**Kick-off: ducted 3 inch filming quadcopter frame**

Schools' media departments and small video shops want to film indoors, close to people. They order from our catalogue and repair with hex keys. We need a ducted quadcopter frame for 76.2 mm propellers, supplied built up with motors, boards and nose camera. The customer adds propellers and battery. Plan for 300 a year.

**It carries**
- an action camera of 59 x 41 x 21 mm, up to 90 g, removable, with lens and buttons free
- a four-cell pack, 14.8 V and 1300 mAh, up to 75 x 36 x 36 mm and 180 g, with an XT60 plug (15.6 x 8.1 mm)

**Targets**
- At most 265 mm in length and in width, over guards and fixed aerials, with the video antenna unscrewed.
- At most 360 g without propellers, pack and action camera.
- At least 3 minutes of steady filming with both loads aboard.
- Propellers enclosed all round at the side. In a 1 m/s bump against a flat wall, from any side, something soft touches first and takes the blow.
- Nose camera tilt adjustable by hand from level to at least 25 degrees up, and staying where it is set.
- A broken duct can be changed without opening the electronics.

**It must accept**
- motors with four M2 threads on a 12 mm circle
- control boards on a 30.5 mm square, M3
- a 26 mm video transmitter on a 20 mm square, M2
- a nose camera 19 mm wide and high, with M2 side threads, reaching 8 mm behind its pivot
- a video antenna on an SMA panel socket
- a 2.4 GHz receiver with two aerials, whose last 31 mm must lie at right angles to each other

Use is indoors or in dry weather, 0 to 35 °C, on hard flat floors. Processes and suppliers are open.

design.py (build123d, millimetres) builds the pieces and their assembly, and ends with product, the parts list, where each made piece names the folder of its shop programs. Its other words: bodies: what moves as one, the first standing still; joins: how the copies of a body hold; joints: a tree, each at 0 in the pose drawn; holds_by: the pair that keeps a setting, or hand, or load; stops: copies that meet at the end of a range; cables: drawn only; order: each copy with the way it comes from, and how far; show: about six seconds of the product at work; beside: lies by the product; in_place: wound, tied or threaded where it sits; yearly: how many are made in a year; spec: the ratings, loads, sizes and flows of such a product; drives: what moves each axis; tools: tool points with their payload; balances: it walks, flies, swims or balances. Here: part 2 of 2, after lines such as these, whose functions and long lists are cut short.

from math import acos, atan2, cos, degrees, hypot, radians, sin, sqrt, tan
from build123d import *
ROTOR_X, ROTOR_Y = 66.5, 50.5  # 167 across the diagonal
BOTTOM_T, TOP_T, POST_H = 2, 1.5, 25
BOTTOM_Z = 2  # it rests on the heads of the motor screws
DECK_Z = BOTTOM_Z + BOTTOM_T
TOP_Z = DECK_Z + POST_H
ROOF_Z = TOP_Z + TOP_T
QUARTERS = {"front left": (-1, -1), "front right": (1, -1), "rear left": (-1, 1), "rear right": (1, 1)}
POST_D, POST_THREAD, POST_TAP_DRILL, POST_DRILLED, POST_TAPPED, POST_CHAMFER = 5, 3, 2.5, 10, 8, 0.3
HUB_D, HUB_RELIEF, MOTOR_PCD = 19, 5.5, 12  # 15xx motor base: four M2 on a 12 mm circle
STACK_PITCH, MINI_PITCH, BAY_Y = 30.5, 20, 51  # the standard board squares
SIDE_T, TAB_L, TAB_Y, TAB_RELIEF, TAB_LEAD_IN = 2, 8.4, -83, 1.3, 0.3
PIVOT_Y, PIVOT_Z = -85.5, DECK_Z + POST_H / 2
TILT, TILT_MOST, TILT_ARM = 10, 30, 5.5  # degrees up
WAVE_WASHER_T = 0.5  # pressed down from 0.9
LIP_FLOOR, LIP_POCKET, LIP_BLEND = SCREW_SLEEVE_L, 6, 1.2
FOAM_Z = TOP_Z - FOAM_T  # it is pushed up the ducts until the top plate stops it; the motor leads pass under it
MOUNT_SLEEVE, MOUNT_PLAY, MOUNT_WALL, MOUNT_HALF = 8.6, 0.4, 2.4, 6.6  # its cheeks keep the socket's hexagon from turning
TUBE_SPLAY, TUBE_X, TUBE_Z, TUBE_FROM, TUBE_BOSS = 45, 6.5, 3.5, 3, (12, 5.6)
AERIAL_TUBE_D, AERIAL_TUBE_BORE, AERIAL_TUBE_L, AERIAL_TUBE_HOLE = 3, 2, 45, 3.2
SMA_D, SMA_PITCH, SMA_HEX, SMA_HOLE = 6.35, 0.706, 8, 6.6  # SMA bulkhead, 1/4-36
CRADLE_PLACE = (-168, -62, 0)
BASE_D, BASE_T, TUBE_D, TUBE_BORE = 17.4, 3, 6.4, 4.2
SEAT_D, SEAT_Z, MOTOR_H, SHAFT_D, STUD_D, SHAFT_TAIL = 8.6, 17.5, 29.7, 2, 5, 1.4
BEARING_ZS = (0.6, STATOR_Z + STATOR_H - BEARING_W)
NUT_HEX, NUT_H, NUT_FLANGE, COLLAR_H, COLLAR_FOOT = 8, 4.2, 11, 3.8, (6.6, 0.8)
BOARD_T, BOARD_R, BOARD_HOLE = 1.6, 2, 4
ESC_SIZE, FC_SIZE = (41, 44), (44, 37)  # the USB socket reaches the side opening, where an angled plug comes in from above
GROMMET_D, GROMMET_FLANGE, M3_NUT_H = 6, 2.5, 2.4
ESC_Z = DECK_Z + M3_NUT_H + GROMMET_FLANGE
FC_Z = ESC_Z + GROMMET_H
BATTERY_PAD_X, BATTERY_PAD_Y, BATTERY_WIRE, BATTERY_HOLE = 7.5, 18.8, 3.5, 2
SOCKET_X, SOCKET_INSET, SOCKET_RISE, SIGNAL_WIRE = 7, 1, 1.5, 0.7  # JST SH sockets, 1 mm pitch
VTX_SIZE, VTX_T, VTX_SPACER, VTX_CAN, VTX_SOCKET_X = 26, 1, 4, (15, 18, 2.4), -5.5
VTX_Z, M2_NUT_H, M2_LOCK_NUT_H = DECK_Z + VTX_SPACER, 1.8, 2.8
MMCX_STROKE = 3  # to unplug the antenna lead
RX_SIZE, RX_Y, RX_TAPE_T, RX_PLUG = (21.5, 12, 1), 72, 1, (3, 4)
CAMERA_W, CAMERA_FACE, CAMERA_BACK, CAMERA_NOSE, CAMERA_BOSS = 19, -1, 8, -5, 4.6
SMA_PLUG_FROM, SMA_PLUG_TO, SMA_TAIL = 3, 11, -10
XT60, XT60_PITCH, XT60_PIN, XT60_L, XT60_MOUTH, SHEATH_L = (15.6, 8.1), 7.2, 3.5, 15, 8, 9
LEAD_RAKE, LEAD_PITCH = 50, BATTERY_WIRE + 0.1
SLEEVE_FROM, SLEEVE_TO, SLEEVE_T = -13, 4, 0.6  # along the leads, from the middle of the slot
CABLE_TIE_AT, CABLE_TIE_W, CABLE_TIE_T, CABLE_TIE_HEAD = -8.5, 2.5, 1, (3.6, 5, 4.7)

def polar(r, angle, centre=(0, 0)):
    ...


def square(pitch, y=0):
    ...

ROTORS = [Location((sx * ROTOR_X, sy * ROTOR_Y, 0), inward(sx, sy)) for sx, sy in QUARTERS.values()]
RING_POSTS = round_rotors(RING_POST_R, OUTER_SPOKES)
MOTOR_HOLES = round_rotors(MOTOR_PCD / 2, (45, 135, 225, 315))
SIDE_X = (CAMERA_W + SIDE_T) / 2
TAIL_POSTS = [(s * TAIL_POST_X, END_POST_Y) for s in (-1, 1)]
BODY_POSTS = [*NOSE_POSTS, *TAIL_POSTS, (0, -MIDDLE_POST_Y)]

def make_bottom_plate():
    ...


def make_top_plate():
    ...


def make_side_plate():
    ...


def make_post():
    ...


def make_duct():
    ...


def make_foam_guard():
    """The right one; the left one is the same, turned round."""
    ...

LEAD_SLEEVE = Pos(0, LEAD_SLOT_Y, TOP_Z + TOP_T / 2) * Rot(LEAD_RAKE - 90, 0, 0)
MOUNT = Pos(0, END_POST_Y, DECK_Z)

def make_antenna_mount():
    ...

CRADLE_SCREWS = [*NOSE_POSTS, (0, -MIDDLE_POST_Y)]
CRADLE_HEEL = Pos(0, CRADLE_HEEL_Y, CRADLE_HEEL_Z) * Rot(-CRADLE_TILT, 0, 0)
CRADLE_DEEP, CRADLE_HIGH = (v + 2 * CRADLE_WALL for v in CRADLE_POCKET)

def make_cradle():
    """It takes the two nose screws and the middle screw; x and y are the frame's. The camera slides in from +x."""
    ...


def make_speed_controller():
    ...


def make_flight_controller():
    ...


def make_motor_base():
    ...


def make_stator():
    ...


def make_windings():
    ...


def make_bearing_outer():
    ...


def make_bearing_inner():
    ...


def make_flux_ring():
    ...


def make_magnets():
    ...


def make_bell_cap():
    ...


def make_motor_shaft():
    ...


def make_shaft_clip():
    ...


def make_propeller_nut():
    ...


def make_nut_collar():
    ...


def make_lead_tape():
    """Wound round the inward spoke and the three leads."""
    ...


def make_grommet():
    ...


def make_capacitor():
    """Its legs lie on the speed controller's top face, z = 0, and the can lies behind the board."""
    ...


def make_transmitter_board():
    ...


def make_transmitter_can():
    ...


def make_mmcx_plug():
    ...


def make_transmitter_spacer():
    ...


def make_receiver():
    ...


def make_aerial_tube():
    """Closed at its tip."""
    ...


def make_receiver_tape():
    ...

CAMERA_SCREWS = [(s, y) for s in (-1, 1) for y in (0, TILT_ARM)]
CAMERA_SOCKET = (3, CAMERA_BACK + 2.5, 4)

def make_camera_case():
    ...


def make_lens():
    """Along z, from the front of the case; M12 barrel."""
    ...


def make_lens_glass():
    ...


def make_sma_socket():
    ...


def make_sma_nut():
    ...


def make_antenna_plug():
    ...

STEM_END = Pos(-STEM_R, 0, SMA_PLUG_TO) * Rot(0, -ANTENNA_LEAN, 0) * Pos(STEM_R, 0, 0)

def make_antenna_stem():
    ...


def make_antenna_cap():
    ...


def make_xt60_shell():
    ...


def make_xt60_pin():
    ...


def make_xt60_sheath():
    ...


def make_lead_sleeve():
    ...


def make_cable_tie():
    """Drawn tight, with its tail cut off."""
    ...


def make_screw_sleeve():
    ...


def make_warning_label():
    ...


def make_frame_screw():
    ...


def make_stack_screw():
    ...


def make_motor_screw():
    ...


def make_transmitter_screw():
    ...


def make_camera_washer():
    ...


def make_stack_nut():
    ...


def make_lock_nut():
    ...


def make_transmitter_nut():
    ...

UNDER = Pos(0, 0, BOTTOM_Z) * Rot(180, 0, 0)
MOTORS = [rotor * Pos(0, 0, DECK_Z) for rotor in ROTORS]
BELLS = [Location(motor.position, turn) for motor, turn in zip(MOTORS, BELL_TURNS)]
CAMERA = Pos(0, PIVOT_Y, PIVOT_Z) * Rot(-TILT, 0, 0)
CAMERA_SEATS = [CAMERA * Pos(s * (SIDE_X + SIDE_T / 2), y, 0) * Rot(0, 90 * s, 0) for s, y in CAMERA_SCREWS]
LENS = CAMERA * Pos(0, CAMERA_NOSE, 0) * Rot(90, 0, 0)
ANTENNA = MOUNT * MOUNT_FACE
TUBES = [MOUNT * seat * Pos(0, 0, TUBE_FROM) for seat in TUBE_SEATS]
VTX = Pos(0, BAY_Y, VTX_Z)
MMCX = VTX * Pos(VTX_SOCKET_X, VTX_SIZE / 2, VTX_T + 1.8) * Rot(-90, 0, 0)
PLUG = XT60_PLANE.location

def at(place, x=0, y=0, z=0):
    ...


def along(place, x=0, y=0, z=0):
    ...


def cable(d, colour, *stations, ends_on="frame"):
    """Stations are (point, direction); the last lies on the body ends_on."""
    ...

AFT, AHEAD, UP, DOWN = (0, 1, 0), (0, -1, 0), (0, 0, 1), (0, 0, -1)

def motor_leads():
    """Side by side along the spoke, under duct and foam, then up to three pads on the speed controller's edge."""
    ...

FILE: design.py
def battery_leads():
    for s, colour in ((1, "red"), (-1, "black")):
        pair = s * LEAD_PITCH / 2
        yield cable(BATTERY_WIRE, colour,
                    ((s * BATTERY_PAD_X, BATTERY_PAD_Y, ESC_Z + BOARD_T + BATTERY_WIRE / 2), AFT),
                    ((s * BATTERY_PAD_X, 38, 15), AFT),
                    ((s * 4, 55, 14.5), (-s * 0.3, 1, 0)),
                    (at(LEAD_SLEEVE, pair, 0, SLEEVE_FROM), along(LEAD_SLEEVE, z=1)),
                    (at(LEAD_SLEEVE, pair, 0, SLEEVE_TO), along(LEAD_SLEEVE, z=1)),
                    (at(PLUG, s * XT60_PITCH / 2), along(PLUG, z=1)))


def signal_leads():
    # They end in keyed JST SH plugs at the boards' sockets; the plugs aren't drawn
    esc_z, fc_z = (z + BOARD_T + SOCKET_RISE for z in (ESC_Z, FC_Z))
    esc_edge, fc_edge, rx_z = ESC_SIZE[1] / 2 - SOCKET_INSET, FC_SIZE[1] / 2 - SOCKET_INSET, DECK_Z + RX_TAPE_T + RX_SIZE[2]
    loop = (fc_z - esc_z) / 2
    for k, colour in enumerate(("white", "green", "yellow", "white", "blue", "black", "red")):  # speed controller to flight controller
        x = k - 3 - SOCKET_X
        yield cable(SIGNAL_WIRE, colour, ((x, -esc_edge, esc_z), AHEAD), ((x, -esc_edge - loop, esc_z + loop), UP), ((x, -esc_edge, fc_z), AFT), ((x, -fc_edge, fc_z), AFT))
    for k, colour in enumerate(("yellow", "red", "black")):  # flight controller to camera
        x = SOCKET_X + k - 1
        yield cable(SIGNAL_WIRE, colour, ((x, -fc_edge, fc_z), AHEAD), ((x - 1, -34, fc_z + 2), AHEAD), ((x - 2.5, -55, 14), AHEAD),
                    (at(CAMERA, CAMERA_SOCKET[0] + k - 1, *CAMERA_SOCKET[1:]), along(CAMERA, y=-1)), ends_on="camera")
    for k, colour in enumerate(("white", "yellow", "red", "black")):  # flight controller to receiver
        x = k - 1.5 + SOCKET_X
        yield cable(SIGNAL_WIRE, colour, ((x, fc_edge, fc_z), AFT), ((x + 6, 36, fc_z), (0.2, 1, -0.1)), ((x + 6, 60, 16), (0, 1, -0.2)), ((RX_SIZE[0] / 2 - 1.5, RX_Y - 3 + 2 * k, rx_z), DOWN))
    for k, colour in enumerate(("red", "black", "black", "yellow", "green")):  # flight controller to video transmitter
        x = k - 2 - SOCKET_X
        yield cable(SIGNAL_WIRE, colour, ((x, fc_edge, fc_z), AFT), ((x - 7, 36, fc_z + 2), (-0.2, 1, -0.1)), ((-11, BAY_Y - 4 + 2 * k, VTX_Z + VTX_T), DOWN))
    yield cable(1.8, "#b9a58c", (at(MMCX, z=11), AFT), (at(ANTENNA, z=SMA_TAIL), along(ANTENNA, z=1)))
    for s, tube in zip((-1, 1), TUBES):  # the receiver's aerials
        yield cable(1, "black", ((s * RX_PLUG[0], RX_Y + RX_PLUG[1] + 1, rx_z + 0.8), AFT), (at(tube, z=-TUBE_FROM - AERIAL_TUBE_BORE), along(tube, z=1)), (at(tube, z=AERIAL_TUBE_L - 1), along(tube, z=1)))


def copies(name, *numbers):
    return [f"{name}-{n}" for n in numbers]


def first(name, count):
    return copies(name, *range(1, count + 1))


def put(names, way=UP, travel=40):
    return {"put": names, "from": list(way), "travel": travel}


def thread(d, pitch, start, end, male=False):
    return {"male": male, "d": d, "pitch": pitch, "from": list(start), "to": list(end)}


def stator_side(n):
    return [*(f"{name}-{n}" for name in ("Motor base", "Motor stator", "Motor windings")), *copies("Motor bearing outer", 2 * n - 1, 2 * n)]


def rotor_side(n):
    return [*(f"{name}-{n}" for name in ("Motor shaft", "Motor bell cap", "Motor flux ring", "Motor magnets", "Motor clip")), *copies("Motor bearing inner", 2 * n - 1, 2 * n)]


def nut_of(n):
    return [f"Propeller nut-{n}", f"Propeller nut collar-{n}"]


def motor_joins(n):
    pairs = (("Motor stator", "Motor base", "glue"), ("Motor shaft", "Motor bell cap", "press"), ("Motor flux ring", "Motor bell cap", "glue"),
             ("Motor magnets", "Motor flux ring", "glue"), ("Propeller nut collar", "Propeller nut", "crimp"))
    return [[f"{a}-{n}", f"{b}-{n}", how] for a, b, how in pairs]


def unit(name, material, finish, grams, **more):
    return {"bought": name, "material": material, "finish": finish, "grams": grams, **more}


MOTOR = "brushless outrunner motor 1507, 3800 KV, 14.8 V, 23 A, shaft M5"
PROPELLER_NUT = "flanged lock nut M5 with nylon collar"
FPV_CAMERA = "micro FPV camera 19 mm, 2.1 mm lens, 5 V 0.6 W"
TRANSMITTER = "video transmitter 5.8 GHz 200 mW, 7 to 24 V 2 W, 20 x 20"
AERIAL = "antenna 5.8 GHz, circular polarised, SMA"
BATTERY_PLUG = "battery plug XT60H male, 60 A"
CARBON = {"material": "phenolic laminate", "finish": "#4b4c50 plastic"}
CAMERA_PARTS = ["Camera case-1", "Camera lens-1", "Camera glass-1"]
POSTS = len(RING_POSTS) + len(BODY_POSTS)
DUCT_SLEEVES = first("Screw sleeve", len(RING_POSTS))
CRADLE_SLEEVES = first("Screw sleeve", len(RING_POSTS) + len(CRADLE_SCREWS))[len(RING_POSTS):]
RUN_UP = 2160

product = {
    "name": "Ducted quadcopter frame",
    "yearly": 300,
    "pieces": {
        "Bottom plate": {"folder": "bottom_plate", **CARBON},
        "Top plate": {"folder": "top_plate", **CARBON},
        "Side plate": {"folder": "side_plate", **CARBON},
        "Post": {"folder": "post", "material": "aluminium 6061-T6", "finish": "black anodised",
                 "threads": [thread(POST_THREAD, 0.5, (0, 0, 0), (0, 0, POST_TAPPED)), thread(POST_THREAD, 0.5, (0, 0, POST_H), (0, 0, POST_H - POST_TAPPED))]},
        "Duct": {"folder": "duct", "material": "PETG", "finish": "#e8112d plastic"},
        "Foam guard": {"folder": "foam_guard", "material": "foam", "finish": "#303031 plastic"},
        "Antenna mount": {"folder": "antenna_mount", "material": "PETG", "finish": "black plastic"},
        "Cradle": {"folder": "cradle", "material": "PETG", "finish": "#2f3033 plastic"},
        "Speed controller": {"folder": "speed_controller", "material": "FR4", "finish": "black plastic"},
        "Flight controller": {"folder": "flight_controller", "material": "FR4", "finish": "black plastic"},
        "Motor base": unit(MOTOR, "aluminium 7075", "black anodised", 1.7, threads=[thread(2, 0.4, (*polar(MOTOR_PCD / 2, a), 0), (*polar(MOTOR_PCD / 2, a), BASE_T)) for a in (45, 135, 225, 315)]),
        "Motor stator": unit(MOTOR, "electrical steel", "dark grey steel", 3.3),
        "Motor windings": unit(MOTOR, "copper", "copper", 2.1),
        "Motor bearing outer": unit(MOTOR, "bearing steel", "steel", 0.12),
        "Motor bearing inner": unit(MOTOR, "bearing steel", "steel", 0.08),
        "Motor shaft": unit(MOTOR, "titanium", "stainless steel", 1.3, threads=[thread(STUD_D, 0.8, (0, 0, MOTOR_H), (0, 0, SEAT_Z), male=True)]),
        "Motor bell cap": unit(MOTOR, "aluminium 7075", "#1fb4e6 anodised", 1.2),
        "Motor flux ring": unit(MOTOR, "steel", "#f0589f paint", 2.7),
        "Motor magnets": unit(MOTOR, "neodymium", "nickel", 2.3),
        "Motor clip": unit(MOTOR, "spring steel", "blackened steel", 0.02),
        "Propeller nut": unit(PROPELLER_NUT, "aluminium", "aluminium", 0.5, threads=[thread(STUD_D, 0.8, (0, 0, 0), (0, 0, NUT_H - COLLAR_FOOT[1]))]),
        "Propeller nut collar": unit(PROPELLER_NUT, "PA6", "#c4182f plastic", 0.1),
        "Lead tape": unit("cloth harness tape 16 mm", "fabric", "black fabric", 0.1),
        "Grommet": unit("board damping grommet M3 x 6.6", "silicone", "#2a62c9 rubber", 0.13),
        "Capacitor": unit("electrolytic capacitor 470 uF 25 V, low ESR, 8 x 11.5", "aluminium", "#14432f plastic", 1),
        "Transmitter board": unit(TRANSMITTER, "FR4", "black plastic", 3),
        "Transmitter can": unit(TRANSMITTER, "nickel silver", "nickel", 1),
        "Transmitter spacer": unit("nylon spacer M2 x 4", "PA6", "black plastic", 0.03),
        "MMCX plug": unit("MMCX crimp plug for RG178", "brass", "gold", 0.5),
        "SMA socket": unit("SMA bulkhead socket for RG178", "brass", "gold", 2.5, threads=[thread(SMA_D, SMA_PITCH, (0, 0, 8), (0, 0, -MOUNT_WALL), male=True)]),
        "SMA nut": unit("SMA panel nut 1/4-36", "brass", "gold", 0.4, threads=[thread(SMA_D, SMA_PITCH, (0, 0, 0), (0, 0, 2))]),
        "Antenna plug": unit(AERIAL, "brass", "gold", 2.2, threads=[thread(SMA_D, SMA_PITCH, (0, 0, SMA_PLUG_FROM), (0, 0, 8))]),
        "Antenna stem": unit(AERIAL, "copper", "black plastic", 1.8),
        "Antenna cap": unit(AERIAL, "PC", "#f0283c plastic", 2.5),
        "Receiver": unit("radio receiver 2.4 GHz, two aerials, CRSF serial, 5 V 0.2 W", "FR4", "#1b6b3a plastic", 1.6),
        "Receiver tape": unit("double-sided foam tape 1 mm", "foam", "grey foam", 0.1),
        "Aerial tube": unit("nylon aerial tube 3 x 2 x 45, closed at one end", "PA6", "black plastic", 0.2),
        # The camera's side threads are brass inserts in its case
        "Camera case": unit(FPV_CAMERA, "ABS", "#a80f22 plastic", 3.5, threads=[thread(2, 0.4, (s * CAMERA_W / 2, y, 0), (s * (CAMERA_W / 2 - 4), y, 0)) for s, y in CAMERA_SCREWS]),
        "Camera lens": unit(FPV_CAMERA, "aluminium", "black anodised", 2),
        "Camera glass": unit(FPV_CAMERA, "glass", "#3a3431 glass", 0.2),
        "XT60 shell": unit(BATTERY_PLUG, "PA6", "#f7e51c plastic", 1.6),
        "XT60 pin": unit(BATTERY_PLUG, "brass", "gold", 1.2),
        "XT60 sheath": unit(BATTERY_PLUG, "PA6", "#77787a plastic", 0.7),
        "Lead sleeve": unit("heat-shrink sleeve 9 mm, wall 0.6", "rubber", "black rubber", 0.25),
        "Cable tie": unit("cable tie 2.5 x 100, nylon, 80 N", "PA6", "black plastic", 0.15, flexible=True),
        "Screw sleeve": unit("steel spacer sleeve 3.1 x 4 x 2", "steel", "zinc steel", 0.08),
        "Warning label": unit("self-adhesive label 20 x 7 x 0.2, printed: Keep hands away until the pack is unplugged", "PC", "#f7e51c plastic", 0.03),
        # Frame, motor and camera screws have a locking patch, and the plain nuts go on with threadlocker; neither is drawn
        "Frame screw": {"bought": "ISO7380 M3x8", "finish": "stainless steel"},
        "Stack screw": {"bought": "ISO7380 M3x22", "finish": "stainless steel"},
        "Stack nut": {"bought": "ISO4032 M3"},
        "Lock nut": {"bought": "ISO10511 M3"},
        "Motor screw": {"bought": "ISO4762 M2x5", "finish": "blackened steel"},
        "Camera screw": {"bought": "ISO4762 M2x5", "finish": "blackened steel"},
        "Camera washer": unit("light wave spring washer 2.2 x 5 x 0.1, 0.9 free, 15 N at 0.5", "spring steel", "blackened steel", 0.01),
        "Transmitter screw": {"bought": "ISO4762 M2x10", "finish": "blackened steel"},
        "Transmitter nut": unit("nylon-insert lock nut M2, 4 across, 2.8 high", "steel", "zinc steel", 0.15, threads=[thread(2, 0.4, (0, 0, 0), (0, 0, M2_LOCK_NUT_H))]),
    },
    "bodies": {
        "frame": ["Bottom plate-1"],
        **{f"{name} bell": rotor_side(n) + nut_of(n) for n, name in enumerate(QUARTERS, 1)},
        "camera": CAMERA_PARTS + first("Camera screw", 4) + first("Camera washer", 4),
    },
    "joins": [
        *[[f"Foam guard-{1 + (sx > 0)}", f"Duct-{n}", "press"] for n, (sx, sy) in enumerate(QUARTERS.values(), 1)],  # stretched over the ducts
        *[["Antenna mount-1", f"Post-{len(RING_POSTS) + BODY_POSTS.index(p) + 1}", "press"] for p in TAIL_POSTS],
        *[[tube, "Antenna mount-1", "glue"] for tube in first("Aerial tube", 2)],
        *[["Cable tie-1", piece, "tie"] for piece in ("Lead sleeve-1", "Antenna mount-1")],
        *[[piece, "Cradle-1", "glue"] for piece in CRADLE_SLEEVES],  # so that they stay in it when it is taken off
        *[join for n in range(1, 5) for join in motor_joins(n)],
        ["Camera lens-1", "Camera case-1", "glue"],  # as sold: an M12 thread, locked by its ring and a dab of glue
        ["Camera glass-1", "Camera lens-1", "glue"],
        *[[pin, "XT60 shell-1", "press"] for pin in first("XT60 pin", 2)],
        ["Capacitor-1", "Speed controller-1", "solder"],
        ["Receiver tape-1", "Bottom plate-1", "glue"],
        ["Receiver-1", "Receiver tape-1", "glue"],  # the tapes hold by their own adhesive
        *[[tape, "Bottom plate-1", "glue"] for tape in first("Lead tape", 4)],
        *[[label, "Top plate-1", "glue"] for label in first("Warning label", 2)],
    ],
    "joints": [
        *[{"name": f"{name} rotor", "type": "hinge", "on": "frame", "moves": f"{name} bell", "at": list(at(motor)), "axis": list(UP)} for name, motor in zip(QUARTERS, MOTORS)],
        {"name": "camera tilt", "type": "hinge", "on": "frame", "moves": "camera", "at": [0, PIVOT_Y, PIVOT_Z], "axis": [-1, 0, 0], "range": [-TILT, TILT_MOST - TILT],
         "holds_by": ["Camera washer-2", "Side plate-1"]},
    ],
    "stops": [{"joint": "camera tilt", "at": end, "between": ["Camera screw-2", "Side plate-1"]} for end in (-TILT, TILT_MOST - TILT)],
    # 3800 KV gives 2.5 mN m an ampere: 12 A lasting, 23 A at the peak, and 56,200 rpm unloaded at 14.8 V.
    "drives": [{"joint": f"{name} rotor", "by": [f"Motor stator-{n}", f"Motor magnets-{n}"], "rated": 0.03, "peak": 0.058, "speed": 337000, "brake": False} for n, name in enumerate(QUARTERS, 1)],
    "tools": [{"on": "Top plate-1", "at": list(at(Pos(0, 0, ROOF_Z) * CRADLE_HEEL, 0, -CRADLE_DEEP / 2, CRADLE_HIGH / 2)), "payload_kg": 0.09},  # the action camera, when the cradle is on
              {"on": "Top plate-1", "at": [0, 10, ROOF_Z + 18], "payload_kg": 0.18}],  # the flight pack, strapped through the slots
    "balances": True,  # in flight, with its propellers on
    "beside": ["Cradle-1", *CRADLE_SLEEVES],
    # Rails and leads:
    #   14.8 V (16.8 full), 48 A lasting, 92 A for seconds: four-cell pack, XT60, two 14 AWG leads to the speed controller, 470 uF and a surge suppressor across its pads.
    #   Each motor, 23 A at the peak: three 22 AWG leads from its own bridge of the speed controller; back EMF stands for an encoder.
    #   14.8 V, 0.3 A: seven-way harness to the flight controller, behind a 1.5 A fuse, with the current signal and four throttle signals.
    #   14.8 V, 0.15 A: five-way lead to the video transmitter, with video, its own ground and control; RG178 from there to the antenna socket.
    #   10 V, 0.1 A, from the speed controller's converter: the gate drivers.
    #   5 V, 0.3 A, from the flight controller's 2 A converter: a three-way lead to the camera, and a four-way lead to the receiver.
    #   3.3 V from each board's regulator: 0.04 A for the motors' processors, 0.15 A for processor, gyro and display.
    #   There are no brakes, fans, main fuse or stop button: the flight controller watches volts and amperes, the radio disarms the motors,
    #   and pulling the XT60 cuts them off.
    "cables": [*motor_leads(), *battery_leads(), *signal_leads()],
    "order": [
        {"put": ["Bottom plate-1"]},
        put(first("Stack screw", 4) + first("Transmitter screw", 4), DOWN),
        put(first("Stack nut", 4) + first("Transmitter spacer", 4)),
        put(first("Post", POSTS)),
        put(first("Frame screw", POSTS), DOWN),
        *[put(stator_side(n) + rotor_side(n)) for n in range(1, 5)],
        put(first("Motor screw", 16), DOWN),
        *[put(nut_of(n)) for n in range(1, 5)],
        {"put": first("Lead tape", 4), "in_place": "wound"},
        {"group": "speed controller", "steps": [{"put": ["Speed controller-1"]}, put(copies("Grommet", 1, 2, 3, 4)), put(["Capacitor-1"])]},
        put(["@speed controller"]),
        {"group": "flight controller", "steps": [{"put": ["Flight controller-1"]}, put(copies("Grommet", 5, 6, 7, 8))]},
        put(["@flight controller"]),
        put(first("Lock nut", 4)),
        put(["Transmitter board-1", "Transmitter can-1"]),
        put(first("Transmitter nut", 4)),
        put(["Receiver tape-1"]),
        put(["Receiver-1"]),
        {"group": "nose camera", "steps": [{"put": CAMERA_PARTS}, put(["Side plate-1"], (-1, 0, 0)), put(["Side plate-2"], (1, 0, 0)),
                                           *[put(copies(name, *pair), (s, 0, 0)) for s, pair in ((-1, (1, 2)), (1, (3, 4))) for name in ("Camera washer", "Camera screw")]]},
        put(["@nose camera"]),
        {"group": "tail", "steps": [{"put": ["Antenna mount-1"]}, put(["SMA socket-1"], along(ANTENNA, z=-1)), put(["SMA nut-1"], along(ANTENNA, z=1)),
                                    *[put([f"Aerial tube-{n}"], along(tube, z=1)) for n, tube in enumerate(TUBES, 1)]]},
        put(["@tail"]),
        # The plug hangs on the antenna socket's short lead, so it is pushed on once the mount is down; it passes beside the saddle.
        {"put": ["MMCX plug-1"], "path": [[0, MMCX_STROKE, 0], [-MMCX_STROKE, 0, 0], [0, 0, POST_H]]},
        put(["Lead sleeve-1"]),
        {"put": ["Cable tie-1"], "in_place": "tied"},
        # The guards are pushed onto the ducts in the open, with the plate upside down on the ducts' lips.
        {"group": "top", "steps": [{"put": ["Top plate-1"]}, put(first("Warning label", 2)), put(first("Duct", 4)), put(first("Foam guard", 2), DOWN)]},
        put(["@top"]),
        put(DUCT_SLEEVES),
        put(copies("Frame screw", *range(POSTS + 1, 2 * POSTS + 1))),
        put(["Antenna plug-1", "Antenna stem-1", "Antenna cap-1"], along(ANTENNA, z=1)),
        # The plug comes on the leads, and is passed through the slot as the top plate goes on
        put(["XT60 shell-1", "XT60 sheath-1", *first("XT60 pin", 2)]),
        {"group": "cradle", "steps": [{"put": ["Cradle-1"]}, put(CRADLE_SLEEVES)]},
        put(["@cradle"]),
    ],
    "show": [
        {"move": {"camera tilt": TILT_MOST - TILT}, "seconds": 1},
        {"move": {f"{name} rotor": sx * sy * RUN_UP for name, (sx, sy) in QUARTERS.items()}, "seconds": 2.5},
        {"move": {f"{name} rotor": sx * sy * RUN_UP * 2 + RUN_UP / 2 for name, (sx, sy) in QUARTERS.items()}, "seconds": 2, "steady": True},
        {"move": {"camera tilt": 0}, "seconds": 0.8},
    ],
    "spec": {"size": [237, None, None], "grams": 290, "volts": 14.8, "mates": [["Bottom plate-1", "holes 30.5"], ["Bottom plate-1", "holes 20"], ["Bottom plate-1", "PCD 12"]]},
}

if __name__ == "__main__":
    post, frame_screw, small_screw, grommet = make_post(), make_frame_screw(), make_motor_screw(), make_grommet()
    side_plate, duct, guard, tape = make_side_plate(), make_duct(), make_foam_guard(), make_lead_tape()
    base, stator, windings, outer, inner = make_motor_base(), make_stator(), make_windings(), make_bearing_outer(), make_bearing_inner()
    shaft, cap, ring, magnets, clip = make_motor_shaft(), make_bell_cap(), make_flux_ring(), make_magnets(), make_shaft_clip()
    nut, collar, pin, washer = make_propeller_nut(), make_nut_collar(), make_xt60_pin(), make_camera_washer()
    stack_screw, stack_nut, lock_nut = make_stack_screw(), make_stack_nut(), make_lock_nut()
    vtx_screw, vtx_spacer, vtx_nut = make_transmitter_screw(), make_transmitter_spacer(), make_transmitter_nut()
    screw_sleeve, aerial_tube, warning_label = make_screw_sleeve(), make_aerial_tube(), make_warning_label()
    stack, bay = square(STACK_PITCH), square(MINI_PITCH, BAY_Y)
    top_screws = [(*p, ROOF_Z + LIP_FLOOR) for p in RING_POSTS] + [(*p, ROOF_Z) for p in BODY_POSTS]
    assembly = Compound(children=[
        Pos(0, 0, BOTTOM_Z) * make_bottom_plate(),  # Bottom plate-1
        Pos(0, 0, TOP_Z) * make_top_plate(),  # Top plate-1
        *[Pos(s * ROTOR_X, 0, ROOF_Z) * warning_label for s in (-1, 1)],  # Warning label
        *[Plane.YZ.offset(s * SIDE_X - SIDE_T / 2).location * side_plate for s in (-1, 1)],  # Side plate
        *[Pos(*p, DECK_Z) * post for p in RING_POSTS + BODY_POSTS],  # Post
        *[Pos(*p) * UNDER * frame_screw for p in RING_POSTS + BODY_POSTS],  # Frame screw
        *[Pos(*p) * frame_screw for p in top_screws],  # Frame screw
        *[rotor * Pos(0, 0, BOTTOM_Z) * duct for rotor in ROTORS],  # Duct
        *[Rot(0, 0, turn) * Pos(ROTOR_X, 0, FOAM_Z) * guard for turn in (180, 0)],  # Foam guard
        MOUNT * make_antenna_mount(),  # Antenna mount-1
        Pos(CRADLE_PLACE) * make_cradle(),  # Cradle-1
        *[Pos(*p, ROOF_Z) * screw_sleeve for p in RING_POSTS],  # Screw sleeve
        *[Pos(CRADLE_PLACE) * Pos(*p) * screw_sleeve for p in CRADLE_SCREWS],  # Screw sleeve
        *[motor * base for motor in MOTORS],  # Motor base
        *[motor * stator for motor in MOTORS],  # Motor stator
        *[motor * windings for motor in MOTORS],  # Motor windings
        *[motor * Pos(0, 0, z) * outer for motor in MOTORS for z in BEARING_ZS],  # Motor bearing outer
        *[bell * Pos(0, 0, z) * inner for bell in BELLS for z in BEARING_ZS],  # Motor bearing inner
        *[bell * shaft for bell in BELLS],  # Motor shaft
        *[bell * cap for bell in BELLS],  # Motor bell cap
        *[bell * ring for bell in BELLS],  # Motor flux ring
        *[bell * magnets for bell in BELLS],  # Motor magnets
        *[bell * clip for bell in BELLS],  # Motor clip
        *[bell * Pos(0, 0, SEAT_Z) * nut for bell in BELLS],  # Propeller nut
        *[bell * Pos(0, 0, SEAT_Z) * collar for bell in BELLS],  # Propeller nut collar
        *[Pos(*p) * UNDER * small_screw for p in MOTOR_HOLES],  # Motor screw
        *[motor * tape for motor in MOTORS],  # Lead tape
        *[Pos(*p) * UNDER * stack_screw for p in stack],  # Stack screw
        *[Pos(*p, DECK_Z) * stack_nut for p in stack],  # Stack nut
        *[Pos(*p, z - GROMMET_FLANGE) * grommet for z in (ESC_Z, FC_Z) for p in stack],  # Grommet
        *[Pos(*p, FC_Z + BOARD_T + GROMMET_FLANGE) * lock_nut for p in stack],  # Lock nut
        Pos(0, 0, ESC_Z) * make_speed_controller(),  # Speed controller-1
        Pos(0, 0, FC_Z) * make_flight_controller(),  # Flight controller-1
        Pos(0, 0, ESC_Z + BOARD_T) * make_capacitor(),  # Capacitor-1
        *[Pos(*p) * UNDER * vtx_screw for p in bay],  # Transmitter screw
        *[Pos(*p, DECK_Z) * vtx_spacer for p in bay],  # Transmitter spacer
        *[Pos(*p, VTX_Z + VTX_T) * vtx_nut for p in bay],  # Transmitter nut
        VTX * make_transmitter_board(),  # Transmitter board-1
        VTX * make_transmitter_can(),  # Transmitter can-1
        MMCX * make_mmcx_plug(),  # MMCX plug-1
        Pos(0, RX_Y, DECK_Z) * make_receiver_tape(),  # Receiver tape-1
        Pos(0, RX_Y, DECK_Z + RX_TAPE_T) * make_receiver(),  # Receiver-1
        *[tube * aerial_tube for tube in TUBES],  # Aerial tube
        CAMERA * make_camera_case(),  # Camera case-1
        LENS * make_lens(),  # Camera lens-1
        LENS * make_lens_glass(),  # Camera glass-1
        *[seat * washer for seat in CAMERA_SEATS],  # Camera washer
        *[seat * Pos(0, 0, WAVE_WASHER_T) * small_screw for seat in CAMERA_SEATS],  # Camera screw
        ANTENNA * make_sma_socket(),  # SMA socket-1
        ANTENNA * make_sma_nut(),  # SMA nut-1
        ANTENNA * make_antenna_plug(),  # Antenna plug-1
        ANTENNA * make_antenna_stem(),  # Antenna stem-1
        ANTENNA * STEM_END * make_antenna_cap(),  # Antenna cap-1
        LEAD_SLEEVE * make_lead_sleeve(),  # Lead sleeve-1
        LEAD_SLEEVE * Pos(0, 0, CABLE_TIE_AT) * make_cable_tie(),  # Cable tie-1
        PLUG * make_xt60_shell(),  # XT60 shell-1
        PLUG * make_xt60_sheath(),  # XT60 sheath-1
        *[PLUG * Pos(s * XT60_PITCH / 2, 0, 0) * pin for s in (-1, 1)],  # XT60 pin
    ])
